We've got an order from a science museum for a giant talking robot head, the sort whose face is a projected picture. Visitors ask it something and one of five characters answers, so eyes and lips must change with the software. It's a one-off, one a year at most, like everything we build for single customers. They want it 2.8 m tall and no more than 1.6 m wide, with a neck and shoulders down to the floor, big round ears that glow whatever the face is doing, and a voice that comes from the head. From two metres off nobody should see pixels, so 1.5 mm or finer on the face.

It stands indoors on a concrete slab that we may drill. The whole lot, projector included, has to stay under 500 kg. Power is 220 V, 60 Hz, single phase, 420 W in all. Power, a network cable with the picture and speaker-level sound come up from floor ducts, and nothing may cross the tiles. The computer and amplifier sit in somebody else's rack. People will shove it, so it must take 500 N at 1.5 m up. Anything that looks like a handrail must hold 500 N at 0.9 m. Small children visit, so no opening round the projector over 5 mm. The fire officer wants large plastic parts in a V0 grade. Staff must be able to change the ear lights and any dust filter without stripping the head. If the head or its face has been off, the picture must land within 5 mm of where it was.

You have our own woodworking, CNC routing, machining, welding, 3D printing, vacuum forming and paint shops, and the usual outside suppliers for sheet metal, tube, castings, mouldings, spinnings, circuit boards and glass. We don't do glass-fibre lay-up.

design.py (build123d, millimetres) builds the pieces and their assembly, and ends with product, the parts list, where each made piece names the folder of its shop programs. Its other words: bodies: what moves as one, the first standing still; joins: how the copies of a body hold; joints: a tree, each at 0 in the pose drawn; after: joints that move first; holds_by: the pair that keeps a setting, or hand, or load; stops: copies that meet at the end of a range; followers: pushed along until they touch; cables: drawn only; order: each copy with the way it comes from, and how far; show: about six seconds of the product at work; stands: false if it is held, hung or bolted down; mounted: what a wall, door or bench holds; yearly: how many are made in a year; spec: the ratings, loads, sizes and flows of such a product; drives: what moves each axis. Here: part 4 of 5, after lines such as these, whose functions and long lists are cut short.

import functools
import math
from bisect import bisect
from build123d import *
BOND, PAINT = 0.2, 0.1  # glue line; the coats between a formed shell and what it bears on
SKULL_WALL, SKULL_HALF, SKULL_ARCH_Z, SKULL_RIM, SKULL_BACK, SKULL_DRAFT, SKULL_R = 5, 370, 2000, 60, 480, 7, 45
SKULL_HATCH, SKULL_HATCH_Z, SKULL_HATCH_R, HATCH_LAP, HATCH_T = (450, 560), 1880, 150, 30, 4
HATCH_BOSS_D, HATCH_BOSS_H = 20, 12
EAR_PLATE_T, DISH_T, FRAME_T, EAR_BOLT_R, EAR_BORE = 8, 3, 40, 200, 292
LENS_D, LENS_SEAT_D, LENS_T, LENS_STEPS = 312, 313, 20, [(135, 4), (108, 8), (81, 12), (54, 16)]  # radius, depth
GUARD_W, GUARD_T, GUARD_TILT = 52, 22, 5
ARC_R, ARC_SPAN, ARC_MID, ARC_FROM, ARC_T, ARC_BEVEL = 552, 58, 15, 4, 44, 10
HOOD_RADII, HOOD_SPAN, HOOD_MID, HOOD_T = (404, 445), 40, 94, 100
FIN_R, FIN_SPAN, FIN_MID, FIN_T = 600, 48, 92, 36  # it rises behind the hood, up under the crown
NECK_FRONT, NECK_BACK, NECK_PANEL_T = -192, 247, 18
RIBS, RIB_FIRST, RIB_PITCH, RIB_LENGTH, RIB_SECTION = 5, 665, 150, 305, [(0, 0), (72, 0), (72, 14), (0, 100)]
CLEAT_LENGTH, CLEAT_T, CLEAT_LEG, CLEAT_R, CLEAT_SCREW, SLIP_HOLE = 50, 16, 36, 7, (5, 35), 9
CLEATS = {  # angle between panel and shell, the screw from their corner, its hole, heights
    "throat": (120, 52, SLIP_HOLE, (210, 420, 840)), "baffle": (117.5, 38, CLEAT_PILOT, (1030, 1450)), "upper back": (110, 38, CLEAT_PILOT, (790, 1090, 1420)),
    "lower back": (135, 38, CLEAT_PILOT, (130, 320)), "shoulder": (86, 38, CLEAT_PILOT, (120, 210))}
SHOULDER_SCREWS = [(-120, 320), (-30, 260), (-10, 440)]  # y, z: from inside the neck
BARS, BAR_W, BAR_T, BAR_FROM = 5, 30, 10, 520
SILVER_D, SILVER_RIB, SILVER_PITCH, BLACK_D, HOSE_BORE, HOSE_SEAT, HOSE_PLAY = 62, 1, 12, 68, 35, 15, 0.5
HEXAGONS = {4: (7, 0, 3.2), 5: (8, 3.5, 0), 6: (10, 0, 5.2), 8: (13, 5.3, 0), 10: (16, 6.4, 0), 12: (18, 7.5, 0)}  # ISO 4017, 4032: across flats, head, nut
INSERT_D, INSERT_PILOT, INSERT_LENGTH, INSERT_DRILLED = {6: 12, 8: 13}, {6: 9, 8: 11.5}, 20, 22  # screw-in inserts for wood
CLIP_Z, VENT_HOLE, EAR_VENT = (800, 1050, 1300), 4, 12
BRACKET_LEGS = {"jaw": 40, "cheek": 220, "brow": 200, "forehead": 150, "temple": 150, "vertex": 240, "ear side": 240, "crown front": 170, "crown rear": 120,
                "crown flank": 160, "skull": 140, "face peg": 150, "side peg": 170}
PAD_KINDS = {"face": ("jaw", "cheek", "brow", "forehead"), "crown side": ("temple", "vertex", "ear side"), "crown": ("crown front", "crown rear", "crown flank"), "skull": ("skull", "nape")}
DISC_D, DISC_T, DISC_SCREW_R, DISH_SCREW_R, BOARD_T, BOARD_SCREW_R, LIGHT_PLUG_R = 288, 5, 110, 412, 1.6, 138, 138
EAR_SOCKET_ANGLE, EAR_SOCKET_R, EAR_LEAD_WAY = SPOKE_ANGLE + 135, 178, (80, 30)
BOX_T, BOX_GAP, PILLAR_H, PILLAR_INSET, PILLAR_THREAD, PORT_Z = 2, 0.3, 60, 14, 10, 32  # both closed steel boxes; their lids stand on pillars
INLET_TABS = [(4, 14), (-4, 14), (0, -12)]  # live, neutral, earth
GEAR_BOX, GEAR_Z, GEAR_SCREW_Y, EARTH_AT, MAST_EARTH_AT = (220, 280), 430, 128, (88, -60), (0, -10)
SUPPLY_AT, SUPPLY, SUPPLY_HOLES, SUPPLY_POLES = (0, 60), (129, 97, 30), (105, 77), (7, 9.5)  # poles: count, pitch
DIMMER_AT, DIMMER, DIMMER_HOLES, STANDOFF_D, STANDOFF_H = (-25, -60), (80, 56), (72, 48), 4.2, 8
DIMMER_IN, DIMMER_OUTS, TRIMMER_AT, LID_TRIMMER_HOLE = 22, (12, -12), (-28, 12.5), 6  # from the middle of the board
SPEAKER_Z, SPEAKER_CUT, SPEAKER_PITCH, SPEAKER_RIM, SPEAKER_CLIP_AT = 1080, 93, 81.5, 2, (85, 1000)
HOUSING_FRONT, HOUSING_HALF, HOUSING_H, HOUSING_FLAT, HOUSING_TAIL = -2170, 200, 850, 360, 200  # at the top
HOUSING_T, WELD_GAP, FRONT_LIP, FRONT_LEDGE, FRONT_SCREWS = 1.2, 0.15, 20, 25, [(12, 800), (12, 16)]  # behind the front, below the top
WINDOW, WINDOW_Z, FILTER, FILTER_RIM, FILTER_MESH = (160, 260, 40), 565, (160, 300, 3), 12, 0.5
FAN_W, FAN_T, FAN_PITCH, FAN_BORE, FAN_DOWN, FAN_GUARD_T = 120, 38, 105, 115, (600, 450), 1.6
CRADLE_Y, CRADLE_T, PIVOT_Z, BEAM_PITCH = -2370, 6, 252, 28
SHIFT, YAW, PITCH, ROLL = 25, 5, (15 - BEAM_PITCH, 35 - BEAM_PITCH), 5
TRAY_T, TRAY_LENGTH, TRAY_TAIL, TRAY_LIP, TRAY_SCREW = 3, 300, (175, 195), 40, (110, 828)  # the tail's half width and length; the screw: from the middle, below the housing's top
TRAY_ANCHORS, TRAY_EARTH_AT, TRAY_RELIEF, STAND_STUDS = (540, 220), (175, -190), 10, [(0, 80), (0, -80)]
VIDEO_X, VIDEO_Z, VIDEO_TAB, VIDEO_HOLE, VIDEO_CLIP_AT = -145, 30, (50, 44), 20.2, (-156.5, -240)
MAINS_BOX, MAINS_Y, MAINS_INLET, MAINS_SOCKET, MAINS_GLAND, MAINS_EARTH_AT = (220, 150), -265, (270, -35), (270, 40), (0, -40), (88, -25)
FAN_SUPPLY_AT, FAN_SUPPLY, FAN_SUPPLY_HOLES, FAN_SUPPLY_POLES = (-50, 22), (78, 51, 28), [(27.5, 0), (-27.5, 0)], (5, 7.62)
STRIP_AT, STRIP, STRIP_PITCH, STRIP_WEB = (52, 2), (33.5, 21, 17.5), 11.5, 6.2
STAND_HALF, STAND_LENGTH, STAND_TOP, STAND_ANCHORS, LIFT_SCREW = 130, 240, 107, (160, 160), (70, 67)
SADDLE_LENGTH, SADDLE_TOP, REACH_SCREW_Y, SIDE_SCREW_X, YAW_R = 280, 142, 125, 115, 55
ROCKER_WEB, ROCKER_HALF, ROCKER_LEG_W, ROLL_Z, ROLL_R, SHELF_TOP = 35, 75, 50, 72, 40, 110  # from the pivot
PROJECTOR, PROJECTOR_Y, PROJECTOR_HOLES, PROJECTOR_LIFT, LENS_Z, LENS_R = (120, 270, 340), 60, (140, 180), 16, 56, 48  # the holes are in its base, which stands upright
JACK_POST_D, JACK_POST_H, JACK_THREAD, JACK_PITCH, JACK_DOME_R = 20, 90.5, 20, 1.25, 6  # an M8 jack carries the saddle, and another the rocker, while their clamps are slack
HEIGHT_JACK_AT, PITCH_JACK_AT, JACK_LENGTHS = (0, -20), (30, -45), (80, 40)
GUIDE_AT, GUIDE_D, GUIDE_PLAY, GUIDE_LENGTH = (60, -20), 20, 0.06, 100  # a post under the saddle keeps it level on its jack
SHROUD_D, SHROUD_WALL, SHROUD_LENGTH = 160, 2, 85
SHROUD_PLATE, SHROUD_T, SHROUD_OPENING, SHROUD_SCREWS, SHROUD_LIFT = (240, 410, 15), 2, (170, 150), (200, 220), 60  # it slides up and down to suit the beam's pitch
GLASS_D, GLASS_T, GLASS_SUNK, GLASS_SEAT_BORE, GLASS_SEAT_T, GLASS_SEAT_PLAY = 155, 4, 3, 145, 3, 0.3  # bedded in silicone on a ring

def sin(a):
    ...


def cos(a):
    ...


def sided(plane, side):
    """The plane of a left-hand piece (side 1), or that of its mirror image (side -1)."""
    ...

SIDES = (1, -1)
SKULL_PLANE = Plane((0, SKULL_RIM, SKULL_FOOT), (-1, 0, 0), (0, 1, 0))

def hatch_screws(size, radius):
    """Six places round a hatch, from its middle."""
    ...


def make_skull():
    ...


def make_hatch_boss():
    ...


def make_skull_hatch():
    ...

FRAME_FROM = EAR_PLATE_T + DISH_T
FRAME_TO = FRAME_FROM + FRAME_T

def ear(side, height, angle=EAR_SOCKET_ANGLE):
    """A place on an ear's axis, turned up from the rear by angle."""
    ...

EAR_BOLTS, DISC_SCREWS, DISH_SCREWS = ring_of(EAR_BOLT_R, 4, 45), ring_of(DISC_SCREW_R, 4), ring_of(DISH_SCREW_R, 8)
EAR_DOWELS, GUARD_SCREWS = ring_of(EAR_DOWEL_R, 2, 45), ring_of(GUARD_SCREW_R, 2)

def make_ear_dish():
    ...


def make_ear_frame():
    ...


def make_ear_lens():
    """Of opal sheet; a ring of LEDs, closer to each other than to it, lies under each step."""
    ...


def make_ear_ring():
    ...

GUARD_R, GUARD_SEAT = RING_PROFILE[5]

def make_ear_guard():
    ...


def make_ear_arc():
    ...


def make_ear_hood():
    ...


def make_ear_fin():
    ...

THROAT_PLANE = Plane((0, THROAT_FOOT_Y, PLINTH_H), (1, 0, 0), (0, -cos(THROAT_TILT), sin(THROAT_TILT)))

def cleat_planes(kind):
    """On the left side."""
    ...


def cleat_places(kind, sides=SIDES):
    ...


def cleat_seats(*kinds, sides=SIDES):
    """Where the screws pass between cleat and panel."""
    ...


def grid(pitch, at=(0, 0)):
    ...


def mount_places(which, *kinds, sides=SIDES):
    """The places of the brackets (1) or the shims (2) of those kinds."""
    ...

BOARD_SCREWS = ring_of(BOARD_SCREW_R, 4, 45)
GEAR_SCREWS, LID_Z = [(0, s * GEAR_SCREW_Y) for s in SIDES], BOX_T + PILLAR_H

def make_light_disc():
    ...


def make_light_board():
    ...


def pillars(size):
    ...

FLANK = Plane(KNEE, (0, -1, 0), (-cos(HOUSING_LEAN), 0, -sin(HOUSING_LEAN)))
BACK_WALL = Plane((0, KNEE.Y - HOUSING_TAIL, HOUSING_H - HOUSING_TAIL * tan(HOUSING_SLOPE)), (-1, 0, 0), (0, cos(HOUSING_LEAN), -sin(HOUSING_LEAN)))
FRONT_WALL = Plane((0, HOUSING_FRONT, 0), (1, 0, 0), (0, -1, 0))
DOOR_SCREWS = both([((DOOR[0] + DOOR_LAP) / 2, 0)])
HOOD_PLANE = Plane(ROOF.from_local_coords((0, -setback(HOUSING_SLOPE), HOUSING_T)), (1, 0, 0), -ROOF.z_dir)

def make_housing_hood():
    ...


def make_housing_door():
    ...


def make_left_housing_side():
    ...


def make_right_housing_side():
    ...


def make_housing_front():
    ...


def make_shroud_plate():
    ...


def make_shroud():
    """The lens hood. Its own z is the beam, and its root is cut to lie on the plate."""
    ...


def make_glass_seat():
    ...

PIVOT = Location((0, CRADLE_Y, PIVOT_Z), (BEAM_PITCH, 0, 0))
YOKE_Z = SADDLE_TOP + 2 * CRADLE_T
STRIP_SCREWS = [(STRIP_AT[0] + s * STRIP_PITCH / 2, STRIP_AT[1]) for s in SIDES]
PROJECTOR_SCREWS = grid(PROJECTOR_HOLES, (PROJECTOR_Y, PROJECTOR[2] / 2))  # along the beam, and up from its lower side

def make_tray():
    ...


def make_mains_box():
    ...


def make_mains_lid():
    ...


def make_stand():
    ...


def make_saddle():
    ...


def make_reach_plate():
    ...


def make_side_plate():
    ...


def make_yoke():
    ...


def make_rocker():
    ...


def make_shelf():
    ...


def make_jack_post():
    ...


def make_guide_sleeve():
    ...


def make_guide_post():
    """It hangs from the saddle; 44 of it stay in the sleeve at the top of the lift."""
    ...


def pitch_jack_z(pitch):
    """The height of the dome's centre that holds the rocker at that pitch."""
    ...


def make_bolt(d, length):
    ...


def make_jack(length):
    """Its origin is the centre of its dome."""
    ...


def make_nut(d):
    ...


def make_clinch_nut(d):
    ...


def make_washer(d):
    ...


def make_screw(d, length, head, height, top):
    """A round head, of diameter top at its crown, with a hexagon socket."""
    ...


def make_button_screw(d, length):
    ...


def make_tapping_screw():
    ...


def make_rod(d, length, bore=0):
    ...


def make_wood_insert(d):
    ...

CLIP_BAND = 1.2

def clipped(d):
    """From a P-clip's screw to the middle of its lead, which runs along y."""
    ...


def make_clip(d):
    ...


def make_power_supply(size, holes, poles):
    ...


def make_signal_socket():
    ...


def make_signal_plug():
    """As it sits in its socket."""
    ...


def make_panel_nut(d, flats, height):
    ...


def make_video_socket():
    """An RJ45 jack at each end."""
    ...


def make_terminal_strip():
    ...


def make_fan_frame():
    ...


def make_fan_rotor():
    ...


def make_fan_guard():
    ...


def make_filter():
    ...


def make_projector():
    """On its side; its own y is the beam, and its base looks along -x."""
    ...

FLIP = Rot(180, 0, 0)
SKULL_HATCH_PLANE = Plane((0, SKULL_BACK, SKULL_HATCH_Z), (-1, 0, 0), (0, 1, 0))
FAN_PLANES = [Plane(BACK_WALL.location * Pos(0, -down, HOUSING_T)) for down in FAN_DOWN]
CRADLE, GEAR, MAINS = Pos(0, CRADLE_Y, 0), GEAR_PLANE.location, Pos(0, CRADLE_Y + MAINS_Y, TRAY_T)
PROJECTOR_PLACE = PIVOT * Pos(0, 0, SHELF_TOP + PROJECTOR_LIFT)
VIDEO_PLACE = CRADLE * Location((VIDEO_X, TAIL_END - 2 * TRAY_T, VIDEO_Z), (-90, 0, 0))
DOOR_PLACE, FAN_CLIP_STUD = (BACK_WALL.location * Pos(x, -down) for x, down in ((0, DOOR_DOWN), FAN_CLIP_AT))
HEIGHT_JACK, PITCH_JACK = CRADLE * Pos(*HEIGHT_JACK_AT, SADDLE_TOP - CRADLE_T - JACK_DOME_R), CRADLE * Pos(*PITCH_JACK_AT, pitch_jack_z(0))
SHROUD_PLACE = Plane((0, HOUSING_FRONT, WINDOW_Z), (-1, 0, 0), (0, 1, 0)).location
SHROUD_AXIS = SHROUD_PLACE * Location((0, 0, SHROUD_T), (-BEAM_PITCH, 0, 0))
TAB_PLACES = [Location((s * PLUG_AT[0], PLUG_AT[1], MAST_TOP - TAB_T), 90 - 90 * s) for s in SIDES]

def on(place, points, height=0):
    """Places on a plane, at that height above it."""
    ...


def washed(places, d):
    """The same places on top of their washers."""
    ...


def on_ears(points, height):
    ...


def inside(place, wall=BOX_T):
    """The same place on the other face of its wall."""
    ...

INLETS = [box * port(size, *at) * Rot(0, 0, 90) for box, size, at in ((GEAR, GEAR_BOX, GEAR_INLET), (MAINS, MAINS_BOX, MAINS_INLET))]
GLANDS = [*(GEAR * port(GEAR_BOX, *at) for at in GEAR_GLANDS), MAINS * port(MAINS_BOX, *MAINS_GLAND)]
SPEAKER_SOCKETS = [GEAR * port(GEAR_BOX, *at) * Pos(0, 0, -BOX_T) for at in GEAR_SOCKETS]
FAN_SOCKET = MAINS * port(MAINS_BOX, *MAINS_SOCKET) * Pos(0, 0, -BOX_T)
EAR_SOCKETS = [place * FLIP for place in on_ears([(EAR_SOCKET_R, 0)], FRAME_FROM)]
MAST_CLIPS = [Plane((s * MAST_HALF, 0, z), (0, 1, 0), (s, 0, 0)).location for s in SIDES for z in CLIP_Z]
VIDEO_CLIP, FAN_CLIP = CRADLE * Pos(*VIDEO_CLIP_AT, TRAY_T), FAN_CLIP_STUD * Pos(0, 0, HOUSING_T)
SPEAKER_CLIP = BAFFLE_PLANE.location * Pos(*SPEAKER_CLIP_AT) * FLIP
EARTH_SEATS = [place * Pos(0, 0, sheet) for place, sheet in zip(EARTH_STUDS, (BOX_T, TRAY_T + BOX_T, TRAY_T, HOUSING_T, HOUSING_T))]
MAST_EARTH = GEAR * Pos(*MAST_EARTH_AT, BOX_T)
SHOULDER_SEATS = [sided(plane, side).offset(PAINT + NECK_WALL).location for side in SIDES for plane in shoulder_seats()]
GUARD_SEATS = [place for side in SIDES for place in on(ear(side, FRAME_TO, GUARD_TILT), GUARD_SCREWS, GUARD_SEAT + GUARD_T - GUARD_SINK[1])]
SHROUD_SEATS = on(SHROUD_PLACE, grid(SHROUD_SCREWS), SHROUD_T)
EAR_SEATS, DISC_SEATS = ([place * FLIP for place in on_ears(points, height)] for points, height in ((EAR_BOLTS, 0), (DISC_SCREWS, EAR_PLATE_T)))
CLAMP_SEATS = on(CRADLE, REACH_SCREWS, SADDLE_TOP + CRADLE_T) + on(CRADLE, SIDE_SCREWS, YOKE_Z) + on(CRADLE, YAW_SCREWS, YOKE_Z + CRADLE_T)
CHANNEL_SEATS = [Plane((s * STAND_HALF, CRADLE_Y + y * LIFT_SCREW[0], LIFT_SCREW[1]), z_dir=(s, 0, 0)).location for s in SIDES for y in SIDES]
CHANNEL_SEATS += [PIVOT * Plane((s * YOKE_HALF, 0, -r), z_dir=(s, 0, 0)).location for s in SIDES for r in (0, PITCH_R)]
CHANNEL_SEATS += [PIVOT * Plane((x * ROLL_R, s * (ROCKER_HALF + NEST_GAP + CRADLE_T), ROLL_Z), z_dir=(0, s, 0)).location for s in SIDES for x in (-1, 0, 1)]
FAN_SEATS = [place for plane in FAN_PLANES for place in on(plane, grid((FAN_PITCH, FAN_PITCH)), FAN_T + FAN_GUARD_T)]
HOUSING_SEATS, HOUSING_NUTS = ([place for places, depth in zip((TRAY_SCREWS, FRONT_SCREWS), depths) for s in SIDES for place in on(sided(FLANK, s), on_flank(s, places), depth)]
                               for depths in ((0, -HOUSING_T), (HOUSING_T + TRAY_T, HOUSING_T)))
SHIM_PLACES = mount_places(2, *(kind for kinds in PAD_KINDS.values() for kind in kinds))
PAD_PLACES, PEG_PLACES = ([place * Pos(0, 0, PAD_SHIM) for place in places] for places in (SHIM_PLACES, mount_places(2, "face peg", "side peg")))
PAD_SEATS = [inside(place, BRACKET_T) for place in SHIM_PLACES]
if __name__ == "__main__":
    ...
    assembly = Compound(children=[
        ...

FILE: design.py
        SKULL_PLANE * make_skull(),  # Skull-1
        *[place * make_hatch_boss() for place in on(SKULL_HATCH_PLANE, hatch_screws(SKULL_HATCH, SKULL_HATCH_R), -SKULL_WALL - HATCH_BOSS_H)],  # Hatch boss
        SKULL_HATCH_PLANE * make_skull_hatch(),  # Skull hatch-1
        *[place * make_tapping_screw() for place in on(SKULL_HATCH_PLANE, hatch_screws(SKULL_HATCH, SKULL_HATCH_R), HATCH_T)],  # Skull hatch screw
        *[ear(s, EAR_PLATE_T) * make_ear_dish() for s in SIDES],  # Ear dish
        *[ear(s, FRAME_FROM) * make_ear_frame() for s in SIDES],  # Ear frame
        *[ear(s, FRAME_TO - LENS_T) * make_ear_lens() for s in SIDES],  # Ear lens
        *[ear(s, FRAME_TO, GUARD_TILT) * make_ear_ring() for s in SIDES],  # Ear ring
        *[ear(s, FRAME_TO + GUARD_SEAT, GUARD_TILT) * make_ear_guard() for s in SIDES],  # Ear guard
        *[place * make_wood_insert(6) for s in SIDES for place in on(ear(s, FRAME_TO, GUARD_TILT), GUARD_SCREWS)],  # Guard insert
        *[place * make_washer(6) for place in GUARD_SEATS],  # Guard washer
        *[place * make_screw(6, 70, 10, 6, 10) for place in washed(GUARD_SEATS, 6)],  # Guard screw
        *[ear(s, FRAME_FROM + ARC_FROM, ARC_MID) * make_ear_arc() for s in SIDES],  # Ear arc
        *[ear(s, FRAME_TO, HOOD_MID) * make_ear_hood() for s in SIDES],  # Ear hood
        *[ear(s, FRAME_TO - FIN_T, FIN_MID) * make_ear_fin() for s in SIDES],  # Ear fin
        *[place * FLIP * make_wood_insert(8) for place in on_ears(EAR_BOLTS, FRAME_FROM)],  # Ear insert
        *[ear(s, FRAME_FROM) * make_light_disc() for s in SIDES],  # Light disc
        *[ear(s, FRAME_FROM + DISC_T) * make_light_board() for s in SIDES],  # Light board
        *[place * make_button_screw(3, 6) for place in on_ears(BOARD_SCREWS, FRAME_FROM + DISC_T + BOARD_T)],  # Board screw
        *[place * make_washer("plain 4") for place in DISC_SEATS],  # Disc washer
        *[place * make_button_screw(4, 8) for place in washed(DISC_SEATS, "plain 4")],  # Disc screw
        *[place * make_signal_socket() for place in EAR_SOCKETS],  # Ear socket
        *[place * Pos(0, 0, DISH_T) * make_panel_nut(16, 18, 2) for place in EAR_SOCKETS],  # Ear socket nut
        *[place * make_signal_plug() for place in EAR_SOCKETS + TAB_PLACES],  # Ear lead plug
        *[place * FLIP * make_tapping_screw() for place in on_ears(DISH_SCREWS, EAR_PLATE_T)],  # Dish screw
        *[place * make_washer(8) for place in EAR_SEATS],  # Ear washer
        *[place * make_bolt(8, 30) for place in washed(EAR_SEATS, 8)],  # Ear bolt
        CRADLE * make_tray(),  # Tray-1
        VIDEO_PLACE * make_video_socket(),  # Video socket-1
        VIDEO_PLACE * Pos(0, 0, TRAY_T) * make_panel_nut(20, 24, 5),  # Video socket nut-1
        VIDEO_CLIP * make_clip(7),  # Video clip-1
        *[place * make_rod(4, 12) for place in [CRADLE * Pos(*VIDEO_CLIP_AT), FAN_CLIP_STUD]],  # Clip stud
        *[place * Pos(0, 0, 2 * CLIP_BAND) * make_nut(4) for place in (VIDEO_CLIP, FAN_CLIP)],  # Clip nut
        *[place * make_rod(4, 12) for place in on(MAINS, pillars(MAINS_BOX), -TRAY_T)],  # Box stud
        MAINS * make_mains_box(),  # Mains box-1
        *[place * FLIP * make_clinch_nut(3) for place in on(MAINS, STRIP_SCREWS)],  # Panel nut
        MAINS * Pos(*STRIP_AT, BOX_T) * make_terminal_strip(),  # Terminal strip-1
        *[place * make_button_screw(3, 10) for place in on(MAINS, STRIP_SCREWS, BOX_T + STRIP_WEB)],  # Strip screw
        MAINS * Pos(*FAN_SUPPLY_AT, BOX_T) * make_power_supply(FAN_SUPPLY, FAN_SUPPLY_HOLES, FAN_SUPPLY_POLES),  # Fan supply-1
        FAN_SOCKET * make_signal_socket(),  # Fan socket-1
        FAN_SOCKET * Pos(0, 0, BOX_T) * make_panel_nut(16, 18, 2),  # Fan socket nut-1
        FAN_SOCKET * make_signal_plug(),  # Fan plug-1
        MAINS * Pos(0, 0, LID_Z) * make_mains_lid(),  # Mains lid-1
        *[place * make_rod(6, 15) for place in on(CRADLE, STAND_STUDS)],  # Stand stud
        CRADLE * Pos(0, 0, TRAY_T) * make_stand(),  # Stand-1
        *[place * make_nut(6) for place in on(CRADLE, STAND_STUDS, TRAY_T + CRADLE_T)],  # Stand nut
        *[CRADLE * Pos(*at, z + CRADLE_T) * make_jack_post() for at, z in ((HEIGHT_JACK_AT, TRAY_T), (PITCH_JACK_AT, YOKE_Z))],  # Jack post
        CRADLE * Pos(*GUIDE_AT, TRAY_T + CRADLE_T) * make_guide_sleeve(),  # Guide sleeve-1
        CRADLE * Pos(*GUIDE_AT, SADDLE_TOP - CRADLE_T - GUIDE_LENGTH) * make_guide_post(),  # Guide post-1
        HEIGHT_JACK * make_jack(JACK_LENGTHS[0]),  # Height jack-1
        PITCH_JACK * make_jack(JACK_LENGTHS[1]),  # Pitch jack-1
        CRADLE * Pos(0, 0, SADDLE_TOP - CRADLE_T) * make_saddle(),  # Saddle-1
        CRADLE * Pos(0, 0, SADDLE_TOP) * make_reach_plate(),  # Reach plate-1
        CRADLE * Pos(0, 0, SADDLE_TOP + CRADLE_T) * make_side_plate(),  # Side plate-1
        CRADLE * Pos(0, 0, YOKE_Z) * make_yoke(),  # Yoke-1
        PIVOT * Pos(0, 0, ROCKER_WEB) * make_rocker(),  # Rocker-1
        PIVOT * Pos(0, 0, SHELF_TOP - CRADLE_T) * make_shelf(),  # Shelf-1
        *[place * make_washer(5) for place in CLAMP_SEATS],  # Clamp washer
        *[place * make_bolt(5, 12) for place in washed(CLAMP_SEATS, 5)],  # Clamp screw
        *[inside(place, CRADLE_T) * make_washer("shim 5") for place in CHANNEL_SEATS],  # Channel shim
        *[place * make_washer(5) for place in CHANNEL_SEATS],  # Channel washer
        *[place * make_bolt(5, 16) for place in washed(CHANNEL_SEATS, 5)],  # Channel screw
        PROJECTOR_PLACE * make_projector(),  # Projector-1
        *[PROJECTOR_PLACE * Location((-PROJECTOR[0] / 2 - CRADLE_T, y, z), (0, -90, 0)) * make_button_screw(4, 12) for y, z in PROJECTOR_SCREWS],  # Projector screw
        HOOD_PLANE * make_housing_hood(),  # Housing hood-1
        sided(FLANK, 1) * make_left_housing_side(),  # Left housing side-1
        sided(FLANK, -1) * make_right_housing_side(),  # Right housing side-1
        FRONT_WALL * make_housing_front(),  # Housing front-1
        SHROUD_PLACE * make_shroud_plate(),  # Shroud plate-1
        SHROUD_AXIS * make_shroud(),  # Shroud-1
        SHROUD_AXIS * Pos(0, 0, SHROUD_LENGTH - GLASS_SUNK - GLASS_T - BOND / 2 - GLASS_SEAT_T) * make_glass_seat(),  # Glass seat-1
        SHROUD_AXIS * Pos(0, 0, SHROUD_LENGTH - GLASS_SUNK - GLASS_T) * make_rod(GLASS_D, GLASS_T),  # Port glass-1
        *[inside(place, SHROUD_T + HOUSING_T) * make_clinch_nut(4) for place in SHROUD_SEATS],  # Shroud nut
        *[place * make_washer("plain 4") for place in SHROUD_SEATS],  # Shroud washer
        *[place * make_button_screw(4, 8) for place in washed(SHROUD_SEATS, "plain 4")],  # Shroud screw
        *[place * make_clinch_nut(4) for place in HOUSING_NUTS],  # Housing nut
        *[place * FLIP * make_button_screw(4, 8) for place in HOUSING_SEATS],  # Housing screw
        DOOR_PLACE * FLIP * make_housing_door(),  # Housing door-1
        *[place * make_clinch_nut(4) for place in on(DOOR_PLACE, DOOR_SCREWS, HOUSING_T)],  # Door nut
        *[place * FLIP * make_button_screw(4, 6) for place in on(DOOR_PLACE, DOOR_SCREWS, -HOUSING_T)],  # Door screw
        BACK_WALL * Pos(0, -sum(FAN_DOWN) / 2) * FLIP * make_filter(),  # Filter-1
        *[plane.offset(FAN_T) * FLIP * make_fan_frame() for plane in FAN_PLANES],  # Fan frame
        *[plane.offset(FAN_T) * FLIP * make_fan_rotor() for plane in FAN_PLANES],  # Fan rotor
        *[plane.offset(FAN_T) * make_fan_guard() for plane in FAN_PLANES],  # Fan guard
        *[place * FLIP * make_button_screw(4, 45) for plane in FAN_PLANES for place in on(plane, grid((FAN_PITCH, FAN_PITCH)), -HOUSING_T)],  # Fan screw
        *[place * make_washer(4) for place in FAN_SEATS],  # Fan washer
        *[place * make_nut(4) for place in washed(FAN_SEATS, 4)],  # Fan nut
    ])


# ---- The product

def names(name, *numbers):
    """Copies first to last; or 1 to last."""
    return [f"{name}-{k}" for k in range(numbers[0] if len(numbers) > 1 else 1, numbers[-1] + 1)]


def made(material, finish, *pieces):
    return {name: {"folder": name.lower().replace(" ", "_"), "material": material, "finish": finish} for name in pieces}


def bought(name, *pieces, **more):
    return {piece: {"bought": name, **more} for piece in pieces}


def thread(male, d, pitch, start, end, points=((0, 0),)):
    return [{"male": male, "d": d, "pitch": pitch, "from": [x, y, start], "to": [x, y, end]} for x, y in points]


def joined(how, piece, *others):
    return [[piece, other, how] for other in others]


def put(copies, way=None, travel=40):
    return {"put": [copies] if isinstance(copies, str) else copies, **({"from": [round(v, 4) for v in way], "travel": travel} if way else {})}


def group(name, *steps):
    return {"group": name, "steps": list(steps)}


def axis_of(place):
    return tuple(Plane(place).z_dir)


def fastened(washers, screws, way, travel=40):
    return [put(washers, way, travel), put(screws, way, travel)]


def clamps(first, last):
    return names("Clamp washer", first, last) + names("Clamp screw", first, last)


def channel_clamps(first, last):
    return [copy for part in ("shim", "washer", "screw") for copy in names(f"Channel {part}", first, last)]


def clamped(first, last):
    return fastened(names("Clamp washer", first, last), names("Clamp screw", first, last), UP, 15)


def shimmed(way, *runs):
    """The shims slide in between two channels from that way."""
    return [step for first, last in runs for step in (put(names("Channel shim", first, last), way, 90 if way == REAR else 45),
            *fastened(names("Channel washer", first, last), names("Channel screw", first, last), axis_of(CHANNEL_SEATS[first - 1]), 20))]


def lead(d, finish, *points, last="frame"):
    """A cable through points; its last one lies on that body."""
    spots = [Vector(p) for p in points]
    ways = [((b - a).normalized() + (c - b).normalized()) for a, b, c in zip(spots, spots[1:], spots[2:])]
    ways = [spots[1] - spots[0], *ways, spots[-1] - spots[-2]]
    bodies = ["frame"] * (len(spots) - 1) + [last]
    return {"d": d, "finish": finish, "through": [[body, [round(v, 1) for v in p], [round(v, 2) for v in way.normalized()]] for body, p, way in zip(bodies, spots, ways)]}


UP, DOWN, FRONT, REAR, LEFT, RIGHT = (0, 0, 1), (0, 0, -1), (0, -1, 0), (0, 1, 0), (1, 0, 0), (-1, 0, 0)
HANDS = [("Left", 1, LEFT, RIGHT), ("Right", 2, RIGHT, LEFT)]  # name, number, way out, way in
BEAM, SHELF_UP = (0, cos(BEAM_PITCH), sin(BEAM_PITCH)), (0, -sin(BEAM_PITCH), cos(BEAM_PITCH))
FROM_BACK, TO_BACK = tuple(BACK_WALL.z_dir), tuple(-BACK_WALL.z_dir)
INWARD = [tuple(sided(FLANK, side).z_dir) for side in SIDES]
OUTWARD = [[-v for v in way] for way in INWARD]
PAD_SHELLS = ["Face shell-1"] * 8 + ["Left crown side-1", "Right crown side-1"] * 3 + ["Crown-1"] * 4 + ["Skull-1"] * 3
PEG_SHELLS = ["Face shell-1"] * 2 + ["Left crown side-1", "Right crown side-1"]
PADS = [*zip(names("Pad", len(PAD_SHELLS)), PAD_PLACES, PAD_SHELLS), *zip(names("Peg pad", len(PEG_SHELLS)), PEG_PLACES, PEG_SHELLS)]  # copy, its place, its shell
STAYS = [*names("Neck stay", 2), *names("Baffle stay", 2), "Lower throat stay-1", "Upper throat stay-1"]
THROAT_OUT, THROAT_IN = tuple(THROAT_PLANE.z_dir), tuple(-THROAT_PLANE.z_dir)
BRACKETS = [  # copy, its place, the member that it is welded to
    *((f"{kind.capitalize()} bracket-{k}", place, member) for kind, members in (
        ("jaw", names("Jaw post", 2)), ("cheek", ["Cross bar-4"] * 2), ("brow", ["Long hoop-1"] * 2), ("forehead", ["Long hoop-2"] * 2),
        ("temple", ["Short hoop-1"] * 2), ("vertex", ["Short hoop-1"] * 2), ("ear side", ["Long hoop-2"] * 2),
        ("crown front", ["Beam-3"]), ("crown rear", ["Beam-1"]), ("crown flank", ["Beam-4", "Beam-2"]), ("skull", ["Skull floor-1"] * 2),
        ("face peg", ["Long hoop-2"] * 2), ("side peg", ["Short hoop-1"] * 2))
      for k, (place, member) in enumerate(zip(mount_places(1, kind), members), 1)), ("Skull bracket-3", mount_places(1, "nape")[0], "Beam-5")]


WAYS_IN = {  # a hand's way on the left side, from a fastener outward: points inside the hollow, and the way out of its opening
    "neck": ([(130, -100, 680)], REAR), "jaw": ([(100, -310, 900), (200, -290, 1100)], LEFT), "cheek": ([(200, -500, 1350), (260, -240, 1350)], LEFT),
    **dict.fromkeys(("brow", "forehead"), ([(200, -480, 2080)], UP)), **dict.fromkeys(PAD_KINDS["crown side"], ([(250, -400, 2300)], REAR)),
    "crown front": ([(100, -350, 2550)], LEFT), "crown rear": ([(50, 450, 2300)], REAR), "crown flank": ([(550, 0, 2350)], LEFT),
    "skull": ([(150, 250, 1700)], REAR), "nape": ([(100, 420, 2220), (100, 420, 2000)], REAR)}
PAD_WAYS = [kind for kinds in PAD_KINDS.values() for kind in kinds for _ in mount_places(2, kind)]


def reached(copy, place, way, first=(0, 0, 40)):
    """A fastener inside a hollow; its first move is given in its place's own axes."""
    points, out = WAYS_IN[way]
    flip = lambda x, y, z: Vector(-x if place.position.X < -1 else x, y, z)
    stops = [place.position, (place * Pos(first)).position, *(flip(*p) for p in points)]
    return {"put": [copy], "path": [[round(v, 2) for v in b - a] for a, b in zip(stops, stops[1:])] + [list(flip(*out) * 1000)]}


def in_neck(name, seats, first, last):
    return [reached(f"{name}-{k}", seats[k - 1], "neck") for k in range(first, last + 1)]


def padded(shell):
    """A shell and its pads, on the bench."""
    return [put(shell), *(put(pad, axis_of(place * FLIP)) for pad, place, owner in PADS if owner == shell)]


def bolted(shell):
    """It hangs in its place: the bolts are started, and each gap is gauged and shimmed."""
    return [reached(f"Pad {part}-{k + 1}", places[k], PAD_WAYS[k], first) for k, owner in enumerate(PAD_SHELLS) if owner == shell
            for part, places, first in (("washer", PAD_SEATS, (0, 0, 28)), ("bolt", PAD_SEATS, (0, 0, 28)), ("shim", SHIM_PLACES, (45, 0, 0)))]


def of_side(name, count, k):
    """The copies of the left (1) or the right (2) side."""
    return names(name, count * (k - 1) + 1, count * k)


def cleats(k, *kinds):
    """Each cleat of that side, and the way into its corner."""
    return [(copy, (Plane(place).y_dir + Plane(place).z_dir / 2).normalized()) for kind in kinds for places in [cleat_places(kind, SIDES[k - 1:k])]
            for copy, place in zip(of_side(f"{kind.capitalize()} cleat", len(places), k), places)]


NECK_CLEATS = ("throat", "baffle", "upper back", "lower back")
THROAT_SCREWS, FRONT_CLEAT_SCREWS = len(cleat_seats("throat")), len(cleat_seats("throat", "baffle"))


def ear_steps(hand, k, out, back):
    each = lambda name, count=4: of_side(name, count, k)
    return [
        group(f"light {k}", put(f"Ear dish-{k}"), put(f"Light disc-{k}", out), *fastened(each("Disc washer"), each("Disc screw"), back), put(f"Ear socket-{k}", out), put(f"Ear socket nut-{k}", back)),
        group(f"ear {k}", put(f"Ear frame-{k}"), put(each("Ear insert"), back), put(each("Guard insert", 2), out), *(put(f"Ear {part}-{k}", out, 80) for part in ("hood", "arc")),
              put(f"Ear fin-{k}", UP), put(f"@light {k}", back), put(each("Dish screw", len(DISH_SCREWS)), back)),
        put(f"@ear {k}", out, 300), *fastened(each("Ear washer"), each("Ear bolt"), back), put(f"Ear lead plug-{k}", back), put(f"Ear lead plug-{k + 2}", UP)]


def lamp_steps(hand, k, out, back):
    """From outside, with every shell in place."""
    return [put(f"Light board-{k}", out, 250), put(of_side("Board screw", len(BOARD_SCREWS), k), out), *(put(f"Ear {part}-{k}", out, 250) for part in ("lens", "ring", "guard")),
            *fastened(of_side("Guard washer", 2, k), of_side("Guard screw", 2, k), out, 80)]


def gland_steps(*numbers):
    return [put(f"{name}-{k}", axis_of(place), 15) for k in numbers for name, place in (("Gland", GLANDS[k - 1]), ("Gland nut", inside(GLANDS[k - 1])))]


def shoulder_steps(hand, k, out, back):
    bars = [put(f"Hub bar-{BARS * (k - 1) + j + 1}", out) for j in range(BARS)]
    count, screws = len(SHOULDER_SCREWS), of_side("Shoulder cleat screw", len(cleat_planes("shoulder")), k)
    return [group(f"shoulder {k}", put(f"{hand} shoulder-1"), *(put(copy, back, 60) for copy, _ in cleats(k, "shoulder")), put(f"{hand} shoulder back-1", back, 100), put(screws, back),
                  put(f"Hub-{k}", out, 100), *bars),
            put(f"@shoulder {k}", out, 300), *in_neck("Shoulder screw", SHOULDER_SEATS, count * (k - 1) + 1, count * k)]


def hose_steps(hand, k, colour):
    core = f"{hand} {colour} core-1"
    return [group(f"{colour} hose {k}", put(core), {"put": [f"{hand} {colour} hose-1"], "along": core}, put(f"{colour.title()} socket-{k}", UP, 60),
                  put(f"Core pin-{k + 2 * (colour == 'black')}", REAR, 80)), put(f"@{colour} hose {k}", UP, 100)]


def spots(place, *points):
    return [(place * Pos(p)).position for p in points]


def supply_end(box, at, size, poles, pole):
    """Where a wire leaves a supply's terminal (L, N, earth, minus, plus), and a little further out."""
    y, z = at[1] + poles[1] * ((poles[0] - 1) / 2 - pole), BOX_T + size[2] - 11
    return spots(box, *((at[0] + size[0] / 2 + out, y, z) for out in (-8, 6)))


def gear_pole(pole):
    return supply_end(GEAR, SUPPLY_AT, SUPPLY, SUPPLY_POLES, pole)


def fan_pole(pole):
    return supply_end(MAINS, FAN_SUPPLY_AT, FAN_SUPPLY, FAN_SUPPLY_POLES, pole)


def to_tab(inlet, tab):
    return spots(INLETS[inlet], *((*INLET_TABS[tab], z) for z in (-42, -29)))


def strip_end(pole, side):
    """Where a wire enters the terminal strip from the supply's side (1) or the inlet's (-1), and a little further out."""
    return spots(MAINS, *((STRIP_AT[0] + (pole - 1) * STRIP_PITCH, STRIP_AT[1] + side * (STRIP[1] / 2 + out), BOX_T + 6) for out in (0, 10)))


def lug(seat, angle):
    """Where a wire leaves an earth stud at that angle, and a little further out."""
    return spots(seat, *((r * cos(angle), r * sin(angle), z) for r, z in ((3, 4.5), (14, 6))))


def out_of(gland):
    return spots(gland, (0, 0, -16), (0, 0, 8), (0, 0, 34))


def held(clip, d, way=1):
    return spots(clip * clipped(d), (0, -10 * way, 0), (0, 10 * way, 0))


def ear_lead(k):
    """From the dimmer up the mast to a socket at its flange."""
    side, x, y, z = SIDES[k], DIMMER_AT[0] + DIMMER_OUTS[1 - k], DIMMER_AT[1] - DIMMER[1] / 2, STANDOFF_H + BOARD_T + 4
    round_box = [(x, y + 3, z), (x, y - 8 - 6 * k, z), (-62, y - 16 - 6 * k, z), (-80 - 7 * k, y + 10, z), (-80 - 7 * k, 90, 20 + 24 * k), *[(-40, 116, 46), (40, 114, 40)] * k]
    return lead(5, "grey rubber", *spots(GEAR, *round_box), *out_of(GLANDS[k]), (side * 64, 40, CLIP_Z[0] - 110),
                *(p for clip in MAST_CLIPS[len(CLIP_Z) * k:][:len(CLIP_Z)] for p in held(clip, 5, side)), *spots(TAB_PLACES[k], (-10, 0, -90), (0, 0, -40), (0, 0, -12)))


def head_lead(k):
    """Plugged in at both ends, once the head frame and the ear are bolted on."""
    return lead(5, "grey rubber", *spots(TAB_PLACES[k], (0, 0, 39), (0, 0, 60), (0, 0, 90)), *spots(EAR_SOCKETS[k], (0, 0, 130), (0, 0, 60), (0, 0, 39)))


def lamp_lead(side):
    """From an ear's socket to the plug on its board."""
    board = DISC_T + BOARD_T + 3
    return lead(3, "grey rubber", *spots(ear(side, FRAME_FROM), (EAR_SOCKET_R, 0, 11), (EAR_SOCKET_R - 6, 0, 19), (EAR_SOCKET_R - 18, 0, 16), (LIGHT_PLUG_R + 12, 0, board), (LIGHT_PLUG_R + 2, 0, board)))


def to_projector(side, *points):
    """On in a loop that follows the cradle."""
    return *spots(CRADLE, *points, (side * 140, -300, 200), (side * 70, -290, 330)), *spots(PROJECTOR_PLACE, (side * 30, BACK_OF_PROJECTOR - 40, 70), (side * 30, BACK_OF_PROJECTOR, 70))


def fan_end(k, *points):
    return spots(FAN_PLANES[k].location, *points, (FAN_W / 2 + 14, 0, FAN_T / 2), (FAN_W / 2, 0, FAN_T / 2))


FAN_BIGHT = [(-70, -412, 30), (-140, -400, 12), (-190, -340, 8), (-205, -200, 8), (-200, 40, 8), (-220, 75, 12), (-238, 40, 16), (-232, -200, 22), (-190, -340, 40), (-125, -425, 70)]


def cover_earth(k, angle, *bight):
    """From the tray's own stud to a cover's, long enough to lift that cover off and stand it beside the tray."""
    return lead(2.5, "green rubber", *lug(EARTH_SEATS[2], angle), *spots(CRADLE, *bight), *lug(EARTH_SEATS[k], 270)[::-1])


BACK_OF_PROJECTOR = PROJECTOR_Y - PROJECTOR[1] / 2
JACK_TURNS = {"height": [360 * end / JACK_PITCH for end in (-SHIFT, SHIFT)], "pitch": [int(360 * (pitch_jack_z(end) - pitch_jack_z(0)) / JACK_PITCH) for end in PITCH[::-1]]}
FAN = "axial fan with brushless motor, 120 x 120 x 38, closed corners, 24 V 7 W, 185 m3/h, 2800 rpm"
LOCKED = "class 8.8, with a nylon patch as thread lock"
STEEL, SHEET, SHELL, WHITE, BLACK, GREY = "mild steel S235", "steel DC01", "ABS V0", "white paint", "#1b1b1d paint", "#6f7175 paint"

product = {
    "name": "Giant projection-face robot head",
    "yearly": 1,
    "pieces": {
        **made(SHELL, WHITE, "Face shell", "Left shoulder", "Right shoulder"),

        **made(SHELL, BLACK, "Crown", "Left crown side", "Right crown side", "Left crown plate", "Right crown plate", "Skull", "Skull hatch"),
        **made(SHELL, GREY, "Left neck side", "Right neck side", "Neck hatch", "Ear dish"),
        **made("ABS", "black plastic", "Hatch boss", *(f"{kind.capitalize()} cleat" for kind in CLEATS)), **made("ABS", WHITE, "Temple bush"),
        **made("PETG", "black plastic", "Hub bar", "Slot back"),
        **made("MDF", WHITE, "Left shoulder back", "Right shoulder back", "Hub"),
        **made("MDF", BLACK, "Plinth", "Hose foot", "Ear frame", "Ear ring", "Ear guard", "Ear arc", "Ear hood", "Ear fin"),
        **made("MDF", GREY, "Throat", "Baffle", "Neck back"),
        **made("pine", GREY, "Neck rib"),
        **made("polycarbonate V0", "#cfe8ff plastic", "Ear lens"),
        **made("aluminium 6061-T6", "aluminium", "Hose collar", "Silver socket", "Pad", "Peg pad"),
        **made("aluminium 6061-T6", BLACK, "Hose boss", "Black socket"),
        **made("aluminium 5052-H32", "aluminium", "Light disc"),
        **made(STEEL, BLACK, "Base plate", "Mast", "Gusset", "Mast flange", "Neck stay", "Stay plate", "Head flange", "Skull floor", "Spine", "Spine cap", "Cross bar",
               "Long hoop", "Short hoop", "Hanger", "Beam", "Ear arm", "Ear plate", *(f"{kind.capitalize()} bracket" for kind in BRACKET_LEGS),
               "Baffle stay", "Lower throat stay", "Upper throat stay", "Throat plate", "Foot plate", "Core sleeve",
               "Left black core", "Right black core", "Left silver core", "Right silver core", "Shroud plate", "Shroud", "Glass seat"),
        "Jaw post": {"folder": "beam", "material": STEEL, "finish": BLACK},
        **made(STEEL, "zinc steel", "Stand", "Saddle", "Reach plate", "Side plate", "Yoke", "Rocker", "Shelf", "Jack post", "Guide sleeve", "Guide post"),
        **made("galvanised steel DX51D", "zinc steel", "Gear plate", "Gear lid", "Tray", "Mains box", "Mains lid", "Socket tab"),
        **made(SHEET, WHITE, "Housing hood", "Left housing side", "Right housing side", "Housing front", "Housing door"),
        **made("FR4", "white plastic", "Light board"),
        **made("FR4", "green plastic", "Dimmer board"),
        **bought(f"V0 foam rubber pipe sleeve {BLACK_D} x {HOSE_BORE} with a smooth tough skin, cut to length", "Left black hose", "Right black hose", material="foam", finish="black rubber", grams=720),
        **bought(f"V0 foam rubber pipe sleeve {SILVER_D} x {HOSE_BORE} in a ribbed silver V0 jacket, cut to length", "Left silver hose", "Right silver hose", material="foam", finish="aluminium", grams=560),
        **bought("laser projector 5000 lm, 1920 x 1200, wide-angle lens, throw ratio 1.1, portrait, HDBaseT, 220 V 350 W", "Projector", material="ABS", finish="black plastic", grams=7000,
                 threads=[{"male": False, "d": 4, "pitch": 0.7, "from": [-PROJECTOR[0] / 2, y, z], "to": [8 - PROJECTOR[0] / 2, y, z]} for y, z in PROJECTOR_SCREWS]),
        **bought(FAN, "Fan frame", material="PBT-GF30", finish="black plastic", grams=180), **bought(FAN, "Fan rotor", material="PBT-GF30", finish="black plastic", grams=124),
        **bought("dust filter mesh 160 x 300 in a magnet strip frame", "Filter", material="ferrite magnet", finish="white plastic", grams=110),
        **bought("enclosed power supply 24 V 108 W, 4.5 A, 129 x 97 x 30", "Power supply", material="aluminium", finish="aluminium", grams=340,
                 threads=thread(False, 3, 0.5, 0, 4, grid(SUPPLY_HOLES))),
        **bought("enclosed power supply 24 V 25 W, 1.1 A, 78 x 51 x 28", "Fan supply", material="aluminium", finish="aluminium", grams=170,
                 threads=thread(False, 3, 0.5, 0, 4, FAN_SUPPLY_HOLES)),
        **bought("C14 mains inlet with two-pole switch and 3.15 A fuse, 250 V, snap-in", "Mains inlet", material="PA6", finish="black plastic", grams=28),
        **bought("screw terminal block, 3 ways, 450 V 41 A", "Terminal strip", material="PA6", finish="white plastic", grams=17),
        **bought("GX aviation connector, 16 mm panel socket, 2 pins, 125 V, 7 A", "Speaker socket", "Mast socket", "Ear socket", "Fan socket", material="zinc", finish="nickel", grams=12,
                 threads=thread(True, 16, 1, 0, 11.5)),
        **bought("GX aviation plug GX16-2, 2 contacts, 200 V, 7 A", "Speaker plug", "Ear lead plug", "Fan plug", material="zinc", finish="nickel", grams=23, threads=thread(False, 16, 1, 5.2, 11.5)),
        **bought("panel nut M16 x 1", "Speaker socket nut", "Mast socket nut", "Ear socket nut", "Fan socket nut", material="brass", finish="nickel", grams=1.4, threads=thread(False, 16, 1, 0, 2)),
        **bought("4 inch loudspeaker, 8 ohm, 15 W", "Loudspeaker", material="steel", finish="black paint", grams=270),
        **bought("RJ45 panel coupler, Cat 6, M20 x 1.5", "Video socket", material="PA6", finish="black plastic", grams=14, threads=thread(True, 20, 1.5, 0, 14)),
        **bought("panel nut M20 x 1.5", "Video socket nut", material="PA6", finish="black plastic", grams=1, threads=thread(False, 20, 1.5, 0, 5)),
        **bought(f"projection port glass {GLASS_D} x {GLASS_T}, toughened, anti-reflective on both faces", "Port glass", material="glass", finish="clear", grams=190),
        **bought("slotted spring pin ISO 8752 10 x 60, heavy duty, 70.16 kN", "Core pin", material="spring steel", finish="oiled spring steel", grams=22),
        **bought(f"pan-head screw {CLEAT_SCREW[0]} x {CLEAT_SCREW[1]} for wood and plastics, with a captive washer of 15", "Cleat screw", "Shoulder cleat screw", "Shoulder screw",
                 material="steel", finish="zinc steel", grams=6.5, threads=thread(True, CLEAT_SCREW[0], -2.2, 0, -CLEAT_SCREW[1])),
        **bought("thin panel nut M16x1.5, hexagon 19, 2.8 thick, brass", "Gland nut", material="brass", finish="nickel", grams=2.7, threads=thread(False, 16, 1.5, 0, 2.8)),
        **bought("brass spacer pillar 60 long, 7 across flats, M4 in both ends", "Pillar", material="brass", finish="brass", grams=20,
                 threads=thread(False, 4, 0.7, 0, PILLAR_THREAD) + thread(False, 4, 0.7, PILLAR_H, PILLAR_H - PILLAR_THREAD)),
        **bought("nylon loop clip for a lead of 5, M4", "Lead clip", material="PA6", finish="black plastic", grams=0.6),
        **bought("nylon loop clip for a lead of 7, M4", "Video clip", material="PA6", finish="black plastic", grams=0.7),
        **bought("eye bolt DIN580 M12, 340 kg, steel C15E, zinc-plated", "Lifting eye", material="steel", finish="zinc steel", grams=163, threads=thread(True, 12, 1.75, 0, -20.5)),
        **bought("screw-in insert nut M8 x 20", "Ear insert", "Throat insert", material="zinc", finish="zinc", grams=4,
                 threads=thread(False, 8, 1.25, 0, -INSERT_LENGTH) + thread(True, INSERT_D[8], -4, 0, -INSERT_LENGTH)),
        **bought("screw-in insert nut M6 x 20", "Guard insert", material="zinc", finish="zinc", grams=2.8,
                 threads=thread(False, 6, 1, 0, -INSERT_LENGTH) + thread(True, INSERT_D[6], -3.5, 0, -INSERT_LENGTH)),
        **bought("wire finger guard for a 120 fan", "Fan guard", material="steel", finish="chrome", grams=35),
        **bought("toothed lock washer DIN 6798 A, M4", "Earth washer", "Fan washer", material="spring steel", finish="zinc steel", grams=0.15),
        **bought("heavy washer DIN 7349 M8, 21 x 4", "Plinth washer", "Neck washer", material="mild steel", finish="zinc steel", grams=9),
        **bought("large or penny washer ISO7093 M5, 15 x 1, zinc steel", "Clamp washer", "Channel washer", material="mild steel", finish="zinc steel", grams=1.2),
        **bought("slotted shim for M8, 50 x 30 x 2, from a set of 0.5 to 3", "Pad shim", material="mild steel", finish="zinc steel", grams=21),
        **bought("clamping washer DIN 6340 M8, 23 x 4, hardened", "Pad washer", material="steel C45", finish="blackened steel", grams=11),
        **bought("clamping washer DIN 6340 M10, 28 x 4, hardened", "Socket washer", material="steel C45", finish="blackened steel", grams=16),
        **bought("shim washer M5, 15 x 2, from a set of 0.5 to 3.5", "Channel shim", material="mild steel", finish="zinc steel", grams=2.4),
        **{name: {"bought": f"hexagon screw M{d} x {length}, {LOCKED}", "material": "steel", "finish": "zinc steel", "grams": grams, "threads": thread(True, d, pitch, 0, -length)}
           for name, d, pitch, length, grams in (("Clamp screw", 5, 0.8, 12, 3.3), ("Channel screw", 5, 0.8, 16, 4), ("Pad bolt", 8, 1.25, 25, 15))},
        **{name: {"bought": f"stop bolt M8 x {length} with a domed hexagon head, hardened", "material": "steel", "finish": "blackened steel", "grams": grams,
                  "threads": thread(True, 8, JACK_PITCH, -HEXAGONS[8][1], -HEXAGONS[8][1] - length)} for name, length, grams in zip(("Height jack", "Pitch jack"), JACK_LENGTHS, (38, 24))},
        **bought("ISO4032 M6", "Stand nut"), **bought("ISO4032 M4", "Earth nut", "Fan nut", "Clip nut"), **bought("CLINCH M4", "Housing nut", "Door nut", "Shroud nut"), **bought("CLINCH M3", "Panel nut"),
        **bought("ISO7089 M12", "Flange washer"), **bought("ISO7089 M8", "Ear washer"), **bought("ISO7089 M6", "Guard washer"), **bought("ISO7089 M4", "Disc washer", "Shroud washer"),
        **bought("ISO4017 M12x30", "Flange bolt"), **bought("ISO4017 M10x20", "Socket bolt"), **bought("ISO4017 M8x70", "Plinth bolt"), **bought("ISO4017 M8x30", "Neck bolt", "Ear bolt"),
        **bought("ISO7380 M4x8", "Gear plate screw", "Earth screw", "Housing screw", "Disc screw", "Pillar screw", "Lid screw", "Clip screw", "Shroud screw"), **bought("ISO7380 M4x6", "Door screw"),
        **bought("ISO7380 M4x45", "Fan screw"), **bought("ISO7380 M4x12", "Projector screw", "Tab screw"), **bought("ISO7380 M3x10", "Strip screw"),
        **bought("ISO7380 M3x6", "Dimmer screw", "Board screw"), **bought("ISO7380 M3x4", "Supply screw"),
        **bought("TAPPING 4.2x16", "Speaker screw", "Neck hatch screw", "Skull hatch screw", "Dish screw"), **bought("ISO4762 M6x70", "Guard screw"), **bought("GLAND M16", "Gland"),
        **bought("ISO2338 10x20", "Dowel"), **bought("ISO2338 10x40", "Ear dowel"), **bought("STANDOFF M3x8", "Standoff"),
        **bought("STUD M4x12", "Box stud", "Clip stud"), **bought("STUD M4x15", "Earth stud"), **bought("STUD M6x15", "Stand stud")},
    "bodies": {
        "frame": ["Base plate-1"], "saddle": ["Saddle-1", "Guide post-1", *channel_clamps(1, 4), *clamps(1, 2)], "reach plate": ["Reach plate-1", *clamps(3, 4)], "side plate": ["Side plate-1", *clamps(5, 7)],
        "yoke": ["Yoke-1", "Jack post-2"], "rocker": ["Rocker-1", *channel_clamps(5, 14)], "projector": ["Shelf-1", "Projector-1", *names("Projector screw", 4)],
        "height jack": ["Height jack-1"], "pitch jack": ["Pitch jack-1"], "shroud": ["Shroud plate-1", "Shroud-1", "Glass seat-1", "Port glass-1"],
        **{f"fan rotor {k}": [f"Fan rotor-{k}"] for k in (1, 2)}},
    "joins": [
        *joined("weld", "Base plate-1", "Mast-1", *names("Gusset", 4), *names("Core sleeve", 2)), *joined("weld", "Mast-1", "Mast flange-1", *names("Gusset", 4), *STAYS),
        *([stay, plate, "weld"] for stay, plate in zip(STAYS, names("Stay plate", 4) + names("Throat plate", 2))), *joined("press", "Mast flange-1", *names("Dowel", 2)),
        *joined("weld", "Head flange-1", "Skull floor-1", "Spine-1"), *joined("weld", "Spine-1", "Spine cap-1", *names("Cross bar", 3), *names("Beam", 5), *names("Ear arm", 2)),
        *([bar, hoop, "weld"] for bar, hoop in zip(names("Cross bar", 3), [*names("Long hoop", 2), "Short hoop-1"])),
        *joined("weld", "Long hoop-1", *names("Hanger", 2)), *joined("weld", "Cross bar-4", *names("Hanger", 2), *names("Jaw post", 2)),
        *([f"Ear arm-{k}", f"Ear plate-{k}", "weld"] for k in (1, 2)),
        *([bracket, member, "weld"] for bracket, _, member in BRACKETS), *([pad, shell, "glue"] for pad, _, shell in PADS), ["Crown-1", "Slot back-1", "glue"],
        *joined("glue", "Face shell-1", *names("Temple bush", 6)), *joined("glue", "Neck back-1", *names("Neck rib", RIBS)), *joined("glue", "Skull-1", *names("Hatch boss", 6)),
        *(join for hand, k, _, _ in HANDS for join in (
            *joined("glue", f"{hand} crown side-1", f"{hand} crown plate-1"), *joined("glue", f"{hand} neck side-1", *(copy for copy, _ in cleats(k, *NECK_CLEATS))),
            *joined("glue", f"{hand} shoulder-1", *(copy for copy, _ in cleats(k, "shoulder")), f"Hub-{k}"), *joined("glue", f"Hub-{k}", *of_side("Hub bar", BARS, k)),
            *joined("glue", f"Ear frame-{k}", f"Ear arc-{k}", f"Ear hood-{k}", f"Ear fin-{k}"), *joined("press", f"Ear plate-{k}", *of_side("Ear dowel", 2, k)),
            [f"Foot plate-{k}", f"Core sleeve-{k + 2}", "weld"], [f"Hose foot-{k}", f"Foot plate-{k}", "rests"], [f"Hose foot-{k}", f"Hose boss-{k}", "glue"],
            *joined("glue", f"Hose collar-{k}", "Plinth-1", f"{hand} silver hose-1"),
            *(join for colour, n in (("silver", k), ("black", k + 2)) for socket in [f"{colour.title()} socket-{k}"] for join in (
                [f"Core sleeve-{n}", f"{hand} {colour} core-1", "glue"], [socket, f"{hand} {colour} hose-1", "glue"], [socket, f"Core pin-{n}", "press"])))),
        *joined("press", "Gear plate-1", "Earth stud-1", *names("Standoff", 4)), *joined("press", "Mains box-1", *names("Panel nut", 2)),
        *joined("press", "Tray-1", *names("Earth stud", 2, 3), *names("Stand stud", 2), *names("Box stud", 4), "Clip stud-1", *names("Housing nut", 4)),
        *joined("weld", "Stand-1", "Jack post-1", "Guide sleeve-1"), ["Saddle-1", "Guide post-1", "weld"], ["Yoke-1", "Jack post-2", "weld"], *joined("press", "Housing hood-1", "Clip stud-2", *names("Door nut", 2)),
        *joined("press", "Left housing side-1", "Earth stud-4", *names("Housing nut", 5, 6)), *joined("press", "Right housing side-1", *names("Housing nut", 7, 8)),
        *joined("press", "Housing front-1", "Earth stud-5", *names("Shroud nut", 4)), *joined("weld", "Shroud-1", "Shroud plate-1", "Glass seat-1"), ["Glass seat-1", "Port glass-1", "glue"],
        ["Mains inlet-1", "Gear plate-1", "snap"], ["Mains inlet-2", "Mains box-1", "snap"], ["Filter-1", "Housing hood-1", "magnet"],
        *joined("weld", "Housing hood-1", "Left housing side-1", "Right housing side-1")],
    "joints": [
        {"name": "height", "type": "slide", "on": "frame", "moves": "saddle", "at": [0, CRADLE_Y, LIFT_SCREW[1]], "axis": UP, "range": [-SHIFT, SHIFT], "holds_by": ["Stand-1", "Channel shim-1"]},
        {"name": "reach", "type": "slide", "on": "saddle", "moves": "reach plate", "at": [0, CRADLE_Y, SADDLE_TOP], "axis": REAR, "range": [-SHIFT, SHIFT],
         "holds_by": ["Saddle-1", "Reach plate-1"]},
        {"name": "side", "type": "slide", "on": "reach plate", "moves": "side plate", "at": [0, CRADLE_Y, SADDLE_TOP + CRADLE_T], "axis": LEFT, "range": [-SHIFT, SHIFT],
         "holds_by": ["Reach plate-1", "Side plate-1"]},
        {"name": "yaw", "type": "hinge", "on": "side plate", "moves": "yoke", "at": [0, CRADLE_Y, YOKE_Z], "axis": UP, "range": [-YAW, YAW], "holds_by": ["Side plate-1", "Yoke-1"]},
        {"name": "pitch", "type": "hinge", "on": "yoke", "moves": "rocker", "at": [0, CRADLE_Y, PIVOT_Z], "axis": LEFT, "range": PITCH, "holds_by": ["Yoke-1", "Channel shim-6"],
         "after": {"shroud": -SHROUD_LIFT}},
        {"name": "roll", "type": "hinge", "on": "rocker", "moves": "projector", "at": tuple((PIVOT * Pos(0, 0, ROLL_Z)).position), "axis": BEAM, "range": [-ROLL, ROLL],
         "holds_by": ["Channel shim-9", "Shelf-1"]},
        *({"name": f"{name} jack", "type": "screw", "on": body, "moves": f"{name} jack", "at": tuple(place.position), "axis": UP, "pitch": JACK_PITCH, "range": JACK_TURNS[name], **more}
          for name, body, place, more in (("height", "frame", HEIGHT_JACK, {}), ("pitch", "yoke", PITCH_JACK, {"after": {"shroud": -SHROUD_LIFT}}))),
        {"name": "shroud", "type": "slide", "on": "frame", "moves": "shroud", "at": [0, HOUSING_FRONT, WINDOW_Z], "axis": UP, "range": [-SHROUD_LIFT, SHROUD_LIFT],
         "holds_by": ["Housing front-1", "Shroud plate-1"]},
        *({"name": f"fan {k}", "type": "hinge", "on": "frame", "moves": f"fan rotor {k}", "at": tuple(plane.offset(FAN_T / 2).origin), "axis": FROM_BACK} for k, plane in enumerate(FAN_PLANES, 1))],
    "followers": [{"joint": "height", "between": ["Saddle-1", "Height jack-1"], "toward": -1}, {"joint": "pitch", "between": ["Rocker-1", "Pitch jack-1"], "toward": 1}],
    "drives": [{"joint": f"fan {k}", "by": [f"Fan frame-{k}", f"Fan rotor-{k}"], "rated": 0.012, "peak": 0.02, "speed": 16800} for k in (1, 2)],
    "stops": [{"joint": joint, "at": end, "between": [screw, plate]} for joint, ends, screw, plate in (
        ("height", (-SHIFT, SHIFT), "Channel screw-1", "Stand-1"), ("reach", (-SHIFT, SHIFT), "Clamp screw-1", "Reach plate-1"), ("side", (-SHIFT, SHIFT), "Clamp screw-3", "Side plate-1"),
        ("yaw", (-YAW, YAW), "Clamp screw-5", "Yoke-1"), ("pitch", PITCH, "Channel screw-6", "Yoke-1"), ("roll", (-ROLL, ROLL), "Channel screw-9", "Shelf-1"),
        ("shroud", (-SHROUD_LIFT, SHROUD_LIFT), "Shroud screw-1", "Shroud plate-1")) for end in ends],
    # 220 V, 0.2 A, all inside the gear box: floor duct, switched and fused inlet 1, power supply; earth to the box's stud, and from there to the supply and to the mast.
    # 24 V, 0.9 A of 4.5: power supply, dimmer board with its 2 A fuse, a two-core lead up the mast to each socket at its flange,
    # a lead with two plugs from there to the ear's socket, light board (0.45 A).
    # Speech, 15 W: amplifier in the show rack, floor duct, speaker socket 1, through the gear box to socket 2, the loudspeaker's own plug and lead.
    # Video: show rack, floor duct, video socket, projector.
    # 220 V, 1.7 A, all inside the mains box: floor duct, switched and fused inlet 2, terminal strip, fan supply, and through a gland the projector's sheathed cord;
    # earth to the stud of box and tray, and from the tray to the housing and its front.
    # 24 V, 0.56 A of 1.1: fan supply, fan socket and plug, a lead of 1.6 m that lets the housing come off, both fans.
    # The fans blow in through the filter; the air leaves by the slots beside the lens hood, 6 K warmer at 185 m3/h.
    # Nothing of the head moves, so there is no stop circuit. The site switches both inlets, and its cables come up through bushed conduits.
    "cables": [
        *(lead(2.5, f"{colour} rubber", *gear_pole(k), *spots(GEAR, (92 - 6 * k, 60, 28 + 8 * k), (92 - 6 * k, 0, 28 + 8 * k), (90 - 6 * k, -55, 28 + 8 * k)), *to_tab(0, k)) for k, colour in enumerate(("brown", "blue"))),
        lead(2.5, "green rubber", *gear_pole(2), *spots(GEAR, (84, 40, 22), (84, -20, 12)), *lug(EARTH_SEATS[0], 100)[::-1]),
        lead(2.5, "green rubber", *lug(EARTH_SEATS[0], 230), *spots(GEAR, (52, -82, 18)), *to_tab(0, 2)),
        lead(2.5, "green rubber", *lug(EARTH_SEATS[0], 160), *spots(GEAR, (45, -25, 8)), *lug(MAST_EARTH, 0)[::-1]),
        *(lead(2.5, finish, *gear_pole(pole), *spots(GEAR, (74, 6 - 3 * s, 24), (20, -4 - 3 * s, 24), *((DIMMER_AT[0] + DIMMER_IN + 2.5 * s, DIMMER_AT[1] + DIMMER[1] / 2 + out, 14) for out in (10, -3))))
          for finish, pole, s in (("black rubber", 4, 1), ("red rubber", 6, -1))),
        ear_lead(0), ear_lead(1), head_lead(0), head_lead(1), lamp_lead(1), lamp_lead(-1),
        lead(5, "black rubber", *spots(SPEAKER_SOCKETS[0], (0, 0, -12), (0, 0, -22)), *spots(SPEAKER_SOCKETS[1], (0, 0, -32), (0, 0, -12))),
        lead(5, "black rubber", *spots(SPEAKER_SOCKETS[1], (0, 0, 39), (0, 0, 55)), (190, 40, GEAR_Z - 60), (150, -80, GEAR_Z + 150), (105, -150, SPEAKER_Z - 200), *held(SPEAKER_CLIP, 5, -1),
             (60, NECK_FRONT + 34, SPEAKER_Z - 42), (20, NECK_FRONT + 30, SPEAKER_Z - 42), (0, NECK_FRONT + 23, SPEAKER_Z - 36)),
        *(lead(2.5, f"{colour} rubber", *strip_end(k, -1), *to_tab(1, k)) for k, colour in enumerate(("brown", "blue"))),
        lead(2.5, "green rubber", *lug(EARTH_SEATS[1], 200), *spots(MAINS, (55, -30, 46), (28, -24, 42)), *to_tab(1, 2)),
        lead(2.5, "green rubber", *strip_end(2, -1), *lug(EARTH_SEATS[1], 170)[::-1]),
        *(lead(2.5, f"{colour} rubber", *strip_end(k, 1), *spots(MAINS, (25, 38 - 6 * k, 14 + 6 * k)), *fan_pole(k)[::-1]) for k, colour in enumerate(("brown", "blue", "green"))),
        *(lead(2.5, finish, *fan_pole(pole), *spots(MAINS, (2 + 3 * s, -15, 24)), *spots(FAN_SOCKET, (2 * s, 0, -28), (2 * s, 0, -12))) for finish, pole, s in (("black rubber", 3, 1), ("red rubber", 4, -1))),
        cover_earth(3, 60, (205, -120, 12), (210, 90, 12), (235, 110, 20), (245, 70, 30), (240, -130, 40), (225, -150, 90), (235, 60, 120), (245, -90, 170)),
        cover_earth(4, 120, (165, -120, 14), (178, 50, 18), (192, 100, 32), (205, 60, 54), (200, -120, 70), (215, -100, 130), (220, 150, 150)),
        lead(5, "black rubber", *spots(FAN_SOCKET, (0, 0, 39), (0, 0, 52)), *spots(CRADLE, *FAN_BIGHT), *held(FAN_CLIP, 5), *fan_end(0, (98, -25, 14))),
        lead(4, "black rubber", *fan_end(0, (90, 30, FAN_T / 2))[::-1], *fan_end(1, (90, -30, FAN_T / 2))),
        lead(7, "black rubber", *strip_end(1, 1), *spots(MAINS, (66, 40, 26)), *out_of(GLANDS[2]), *to_projector(1, (172, -250, 90)), last="projector"),
        lead(7, "grey rubber", *spots(VIDEO_PLACE, (0, 0, 1), (0, 0, 36)), *held(VIDEO_CLIP, 7), *to_projector(-1, (-150, -190, 40), (-160, -220, 110)), last="projector")],
